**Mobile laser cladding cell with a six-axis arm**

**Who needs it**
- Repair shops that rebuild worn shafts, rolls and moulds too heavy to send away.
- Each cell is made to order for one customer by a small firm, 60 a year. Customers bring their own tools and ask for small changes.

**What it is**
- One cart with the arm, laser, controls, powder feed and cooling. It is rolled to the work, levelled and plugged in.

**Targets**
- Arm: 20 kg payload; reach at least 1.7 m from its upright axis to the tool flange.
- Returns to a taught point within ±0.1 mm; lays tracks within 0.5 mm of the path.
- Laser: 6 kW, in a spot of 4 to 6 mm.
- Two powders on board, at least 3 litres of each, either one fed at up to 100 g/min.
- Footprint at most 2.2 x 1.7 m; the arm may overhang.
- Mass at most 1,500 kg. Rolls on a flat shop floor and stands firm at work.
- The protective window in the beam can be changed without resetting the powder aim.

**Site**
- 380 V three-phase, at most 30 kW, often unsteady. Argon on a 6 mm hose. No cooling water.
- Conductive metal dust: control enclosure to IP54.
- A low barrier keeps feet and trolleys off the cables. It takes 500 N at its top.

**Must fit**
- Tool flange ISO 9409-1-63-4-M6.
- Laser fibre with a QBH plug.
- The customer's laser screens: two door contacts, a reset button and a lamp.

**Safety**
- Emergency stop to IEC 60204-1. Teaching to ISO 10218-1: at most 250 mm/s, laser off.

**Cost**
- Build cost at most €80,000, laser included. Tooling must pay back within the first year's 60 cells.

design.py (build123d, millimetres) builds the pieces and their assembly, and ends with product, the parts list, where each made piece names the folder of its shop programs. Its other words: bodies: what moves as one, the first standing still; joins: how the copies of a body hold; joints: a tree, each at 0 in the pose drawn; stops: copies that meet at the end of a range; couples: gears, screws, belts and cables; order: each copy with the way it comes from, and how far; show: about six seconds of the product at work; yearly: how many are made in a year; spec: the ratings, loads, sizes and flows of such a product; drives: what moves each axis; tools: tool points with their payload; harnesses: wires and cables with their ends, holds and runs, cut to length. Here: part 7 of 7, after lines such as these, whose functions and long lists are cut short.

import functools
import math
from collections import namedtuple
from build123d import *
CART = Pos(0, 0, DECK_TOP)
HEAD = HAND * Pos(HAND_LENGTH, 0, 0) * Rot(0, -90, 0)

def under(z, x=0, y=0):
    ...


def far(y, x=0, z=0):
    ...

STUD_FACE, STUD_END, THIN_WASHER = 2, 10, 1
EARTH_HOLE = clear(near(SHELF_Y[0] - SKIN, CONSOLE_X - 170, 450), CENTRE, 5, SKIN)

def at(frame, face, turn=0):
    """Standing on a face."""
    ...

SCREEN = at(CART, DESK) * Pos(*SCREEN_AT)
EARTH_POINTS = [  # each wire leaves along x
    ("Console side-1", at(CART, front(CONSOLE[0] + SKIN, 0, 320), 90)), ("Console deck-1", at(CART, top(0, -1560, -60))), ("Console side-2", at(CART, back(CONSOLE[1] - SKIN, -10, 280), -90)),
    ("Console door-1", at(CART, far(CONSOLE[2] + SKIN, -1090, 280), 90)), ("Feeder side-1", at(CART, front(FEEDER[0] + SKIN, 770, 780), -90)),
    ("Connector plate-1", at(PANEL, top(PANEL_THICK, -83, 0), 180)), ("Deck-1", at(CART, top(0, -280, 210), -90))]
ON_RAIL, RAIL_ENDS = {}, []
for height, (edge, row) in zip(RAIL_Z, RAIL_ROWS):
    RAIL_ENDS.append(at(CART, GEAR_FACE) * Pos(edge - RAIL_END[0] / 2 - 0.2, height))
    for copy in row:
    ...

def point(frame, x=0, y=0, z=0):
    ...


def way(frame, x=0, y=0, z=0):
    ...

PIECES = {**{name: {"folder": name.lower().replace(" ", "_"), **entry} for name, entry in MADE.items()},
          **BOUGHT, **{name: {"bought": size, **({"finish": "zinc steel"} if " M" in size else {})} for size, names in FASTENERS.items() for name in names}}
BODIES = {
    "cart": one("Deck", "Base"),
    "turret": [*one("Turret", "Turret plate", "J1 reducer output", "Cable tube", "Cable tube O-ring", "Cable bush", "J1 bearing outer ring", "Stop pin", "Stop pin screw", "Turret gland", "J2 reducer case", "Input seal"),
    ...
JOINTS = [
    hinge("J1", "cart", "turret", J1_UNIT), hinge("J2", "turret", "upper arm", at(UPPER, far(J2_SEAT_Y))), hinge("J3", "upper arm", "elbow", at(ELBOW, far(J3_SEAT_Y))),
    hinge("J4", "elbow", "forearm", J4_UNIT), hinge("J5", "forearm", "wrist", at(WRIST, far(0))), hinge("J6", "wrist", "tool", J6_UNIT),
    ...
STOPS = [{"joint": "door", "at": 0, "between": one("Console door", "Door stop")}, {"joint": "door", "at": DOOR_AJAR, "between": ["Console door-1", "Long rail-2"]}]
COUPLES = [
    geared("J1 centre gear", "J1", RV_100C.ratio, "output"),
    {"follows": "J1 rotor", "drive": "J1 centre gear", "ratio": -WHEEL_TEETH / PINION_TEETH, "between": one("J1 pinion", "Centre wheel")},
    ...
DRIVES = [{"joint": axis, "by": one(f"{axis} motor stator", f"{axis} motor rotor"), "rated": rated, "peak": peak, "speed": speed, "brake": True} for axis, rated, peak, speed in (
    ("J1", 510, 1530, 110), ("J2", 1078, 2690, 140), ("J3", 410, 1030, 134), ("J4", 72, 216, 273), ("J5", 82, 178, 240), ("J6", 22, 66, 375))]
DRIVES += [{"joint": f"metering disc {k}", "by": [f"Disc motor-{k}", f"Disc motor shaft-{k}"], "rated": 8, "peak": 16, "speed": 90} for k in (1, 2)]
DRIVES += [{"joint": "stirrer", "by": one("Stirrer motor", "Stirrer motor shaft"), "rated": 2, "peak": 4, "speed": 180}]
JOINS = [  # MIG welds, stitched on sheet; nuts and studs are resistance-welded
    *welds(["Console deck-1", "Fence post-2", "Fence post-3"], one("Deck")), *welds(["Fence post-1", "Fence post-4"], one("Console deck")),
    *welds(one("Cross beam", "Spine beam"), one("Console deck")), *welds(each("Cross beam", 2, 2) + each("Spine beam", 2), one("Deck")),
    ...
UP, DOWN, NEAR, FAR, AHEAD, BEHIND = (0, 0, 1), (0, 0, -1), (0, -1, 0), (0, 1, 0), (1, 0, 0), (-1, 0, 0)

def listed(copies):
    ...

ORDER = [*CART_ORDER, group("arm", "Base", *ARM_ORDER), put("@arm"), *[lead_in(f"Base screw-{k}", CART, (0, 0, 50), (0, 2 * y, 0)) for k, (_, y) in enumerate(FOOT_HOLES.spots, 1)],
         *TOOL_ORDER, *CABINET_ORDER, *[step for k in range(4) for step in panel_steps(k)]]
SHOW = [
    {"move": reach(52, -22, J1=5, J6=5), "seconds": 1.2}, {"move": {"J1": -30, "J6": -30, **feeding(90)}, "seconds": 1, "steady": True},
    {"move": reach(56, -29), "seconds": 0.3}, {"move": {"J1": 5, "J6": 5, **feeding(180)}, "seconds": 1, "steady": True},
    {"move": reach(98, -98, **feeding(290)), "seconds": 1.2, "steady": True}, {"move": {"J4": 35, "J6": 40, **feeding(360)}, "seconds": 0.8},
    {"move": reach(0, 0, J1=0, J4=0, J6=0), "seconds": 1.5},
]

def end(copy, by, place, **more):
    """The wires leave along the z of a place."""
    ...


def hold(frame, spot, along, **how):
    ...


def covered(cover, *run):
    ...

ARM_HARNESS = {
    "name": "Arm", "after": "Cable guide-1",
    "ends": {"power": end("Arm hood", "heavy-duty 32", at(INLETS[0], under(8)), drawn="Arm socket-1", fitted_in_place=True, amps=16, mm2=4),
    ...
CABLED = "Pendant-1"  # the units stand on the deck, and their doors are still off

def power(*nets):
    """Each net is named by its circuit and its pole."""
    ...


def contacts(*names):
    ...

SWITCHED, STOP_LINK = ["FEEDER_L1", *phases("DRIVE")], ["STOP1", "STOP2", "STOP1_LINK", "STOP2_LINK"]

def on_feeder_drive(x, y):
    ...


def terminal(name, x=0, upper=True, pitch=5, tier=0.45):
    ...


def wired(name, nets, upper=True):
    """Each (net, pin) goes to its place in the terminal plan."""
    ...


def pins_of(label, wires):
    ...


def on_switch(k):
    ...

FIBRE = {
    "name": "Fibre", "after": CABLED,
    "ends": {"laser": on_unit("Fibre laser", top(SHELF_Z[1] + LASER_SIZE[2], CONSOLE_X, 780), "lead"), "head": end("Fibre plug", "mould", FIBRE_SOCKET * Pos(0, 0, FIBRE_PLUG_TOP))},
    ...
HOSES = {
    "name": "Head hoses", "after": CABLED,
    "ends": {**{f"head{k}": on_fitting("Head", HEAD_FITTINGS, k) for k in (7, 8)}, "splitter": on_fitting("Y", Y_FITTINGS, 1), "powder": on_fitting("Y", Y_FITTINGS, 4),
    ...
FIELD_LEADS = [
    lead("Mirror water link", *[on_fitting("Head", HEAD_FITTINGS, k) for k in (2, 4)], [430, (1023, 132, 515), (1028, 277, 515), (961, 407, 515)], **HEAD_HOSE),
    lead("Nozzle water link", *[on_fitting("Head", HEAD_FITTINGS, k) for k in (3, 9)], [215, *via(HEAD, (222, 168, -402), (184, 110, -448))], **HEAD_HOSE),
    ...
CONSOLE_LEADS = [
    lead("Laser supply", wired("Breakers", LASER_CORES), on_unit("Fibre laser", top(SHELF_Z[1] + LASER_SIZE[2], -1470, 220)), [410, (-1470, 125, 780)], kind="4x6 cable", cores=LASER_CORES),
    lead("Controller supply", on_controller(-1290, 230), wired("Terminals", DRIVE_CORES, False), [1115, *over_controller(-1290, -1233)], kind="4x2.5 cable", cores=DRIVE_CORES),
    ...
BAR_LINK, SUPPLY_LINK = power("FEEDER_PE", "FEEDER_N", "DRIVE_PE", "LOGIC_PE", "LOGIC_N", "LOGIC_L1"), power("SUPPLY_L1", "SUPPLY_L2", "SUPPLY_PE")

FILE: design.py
RAIL_LINKS = [{"name": name, "after": CABLED, "ends": {"a": start, "b": finish}, "runs": [["a", length, "b"]],
               "wires": [[net, f"a.{pin}", f"b.{pin}", f"{size} mm2 {colour}", amps] for net, pin, _, colour, amps in nets]} for poles in [power(*SWITCHED)] for name, start, finish, length, size, nets in (
    ("Contactor feed", wired("Breakers", poles, False), wired("Contactor-1", poles), 105, 2.5, poles),
    ("Contactor link", wired("Contactor-1", poles, False), wired("Contactor-2", poles, False), 65, 2.5, poles),
    ("Contactor outlet", wired("Contactor-2", poles), wired("Terminals", poles), 80, 2.5, poles),
    ("Logic, neutral and earth link", wired("Breakers", BAR_LINK, False), wired("Terminals", BAR_LINK), 165, 2.5, BAR_LINK),
    ("24 V supply link", wired("Breakers", SUPPLY_LINK, False), terminal("Power supply", tier=0.2), 95, 1.0, SUPPLY_LINK))]
CONTROL_WIRES = [[net, start, finish, f"0.75 mm2 {colour}", 0.5] for net, start, finish, colour in (
    ("+24V", "supply.1", "plc.1", "red"), ("0V", "supply.2", "plc.2", "blue"), ("+24V", "supply.3", "relay.1", "red"), ("0V", "supply.4", "relay.2", "blue"),
    *[(f"K{k}_{net}", f"relay.{2 * k + pin}", f"k{k}.{pin}", colour) for k in (1, 2) for net, pin, colour in (("COIL", 1, "brown"), ("0V", 2, "blue"))],
    ("FEEDBACK_OUT", "relay.7", "k1.3", "grey"), ("FEEDBACK", "k1.4", "k2.3", "grey"), ("FEEDBACK_IN", "k2.4", "relay.8", "grey"), ("STOPPED", "relay.9", "plc.3", "white"), ("TEACHING", "relay.10", "plc.4", "white"))]
CONTROL_HARNESS = {
    "name": "Control", "after": CABLED, "wires": CONTROL_WIRES,
    "ends": {"supply": terminal("Power supply", tier=0.6), "plc": terminal("PLC", -10, False), "relay": wired("Safety relay", pins_of("relay", CONTROL_WIRES), False),
             **{f"k{k}": end(f"Contactor-{k}", "ferrule", at(ON_RAIL[f"Contactor-{k}"], far(24, 0, 82)), pitch=9) for k in (1, 2)}},  # coil, then mirror contact
    "holds": {"middle": hold(CART, (-1250, -14, 500), AHEAD)},
    "runs": [[name, length, "middle"] for name, length in (("supply", 155), ("k1", 120), ("k2", 80))] + [["middle", length, name] for name, length in (("plc", 90), ("relay", 180))],
}

DESK_WIRES = [[net, start, finish, f"0.75 mm2 {colour}", 0.5] for net, start, finish, colour in (
    *[(net, f"plc.{pin}", f"screen.{pin}", colour) for pin, (net, colour) in enumerate((("+24V", "red"), ("0V", "blue"), ("RS485_A", "violet"), ("RS485_B", "yellow")), 1)],
    *[(f"{net}{k}", f"plc.{2 * k + pin}", f"switch{k}.{pin}", "white") for k in (2, 3) for net, pin in (("FEED", 1), ("IN", 2))],
    *[(net, f"relay.{pin}", f"switch1.{pin}", "white") for pin, net in enumerate(contacts("AUTO", "TEACH"), 1)],
    ("RESET_FEED", "relay.5", "switch4.1", "white"), ("RESET", "relay.6", "switch4.2", "white"),
    *[wire for k in (1, 2) for wire in ((f"STOP{k}_FEED", f"relay.{2 * k + 5}", f"switch5.{2 * k - 1}", "orange"), (f"STOP{k}_LINK", f"switch5.{2 * k}", f"stops.{k + 2}", "orange"),
                                        (f"STOP{k}", f"stops.{k}", f"relay.{2 * k + 6}", "orange"))])]
DESK_HARNESS = {
    "name": "Desk", "after": CABLED, "wires": DESK_WIRES,
    "ends": {"plc": terminal("PLC", -25), "relay": wired("Safety relay", pins_of("relay", DESK_WIRES)), "stops": wired("Stop terminals", pins_of("stops", DESK_WIRES)),
             "screen": end("Screen case", "pluggable 3.81 4", at(SCREEN, under(-32))), **{f"switch{k}": on_switch(k) for k in range(1, 6)}},
    "holds": {"head": hold(CART, (-1170, 10, 725), UP)},
    "runs": [["plc", 100, "head"], ["relay", 105, "head"], ["stops", 165, "head"],
             *[covered("grey spiral", "head", length, name) for name, length in (("screen", 330), ("switch1", 190), ("switch2", 130), ("switch3", 95), ("switch4", 100), ("switch5", 175))]],
}


def earth_ring(copy, place):
    return {"on": listed(copy)[0], "by": "ring M5", "at": point(place), "out": way(place, x=1), "row": way(place, z=1)}


def stud(k):
    return earth_ring(f"Earth stud-{k}", EARTH_POINTS[k - 1][1] * Pos(0, 0, STUD_FACE))


EARTHS = [{"name": f"{name} earth", "after": after, "ends": {"a": start, "b": finish}, "runs": [["a", length, "b"]], "wires": [["PE", "a.1", "b.1", f"{size} green-yellow"]]}
          for name, after, start, finish, length, size in (
              ("Gear plate", CABLED, terminal("Breakers", -78, False), earth_ring("Earth screw", at(CART, EARTH_HOLE.face, 90)), 105, "10 mm2"),
              ("Console", CABLED, terminal("Breakers", -106, False), stud(1), 265, "10 mm2"), ("Deck", CABLED, terminal("Breakers", -92, False), stud(2), 645, "10 mm2"),
              ("Door", "Lock screw-1", stud(3), stud(4), 320, "4 mm2 flex"), ("Feeder", CABLED, on_feeder_drive(-95, 30), stud(5), 240, "4 mm2"), ("Arm", CABLED, stud(6), stud(7), 140, "10 mm2"))]
HARNESSES = [ARM_HARNESS, FIBRE, HOSES, *FIELD_LEADS, *CONSOLE_LEADS, *RAIL_LINKS, CONTROL_HARNESS, DESK_HARNESS, *EARTHS]

product = {
    "name": "Laser cladding robot cell", "yearly": 60, "pieces": PIECES, "bodies": BODIES, "joins": JOINS, "joints": JOINTS, "stops": STOPS, "couples": COUPLES, "drives": DRIVES,
    "tools": [{"on": "Tool flange-1", "at": point(HEAD), "payload_kg": 20}], "order": ORDER, "show": SHOW, "harnesses": HARNESSES,
    "spec": {"grams": 1400000, "volts": 380, "watts": 30000},  # the sum of the pieces, without powder
}
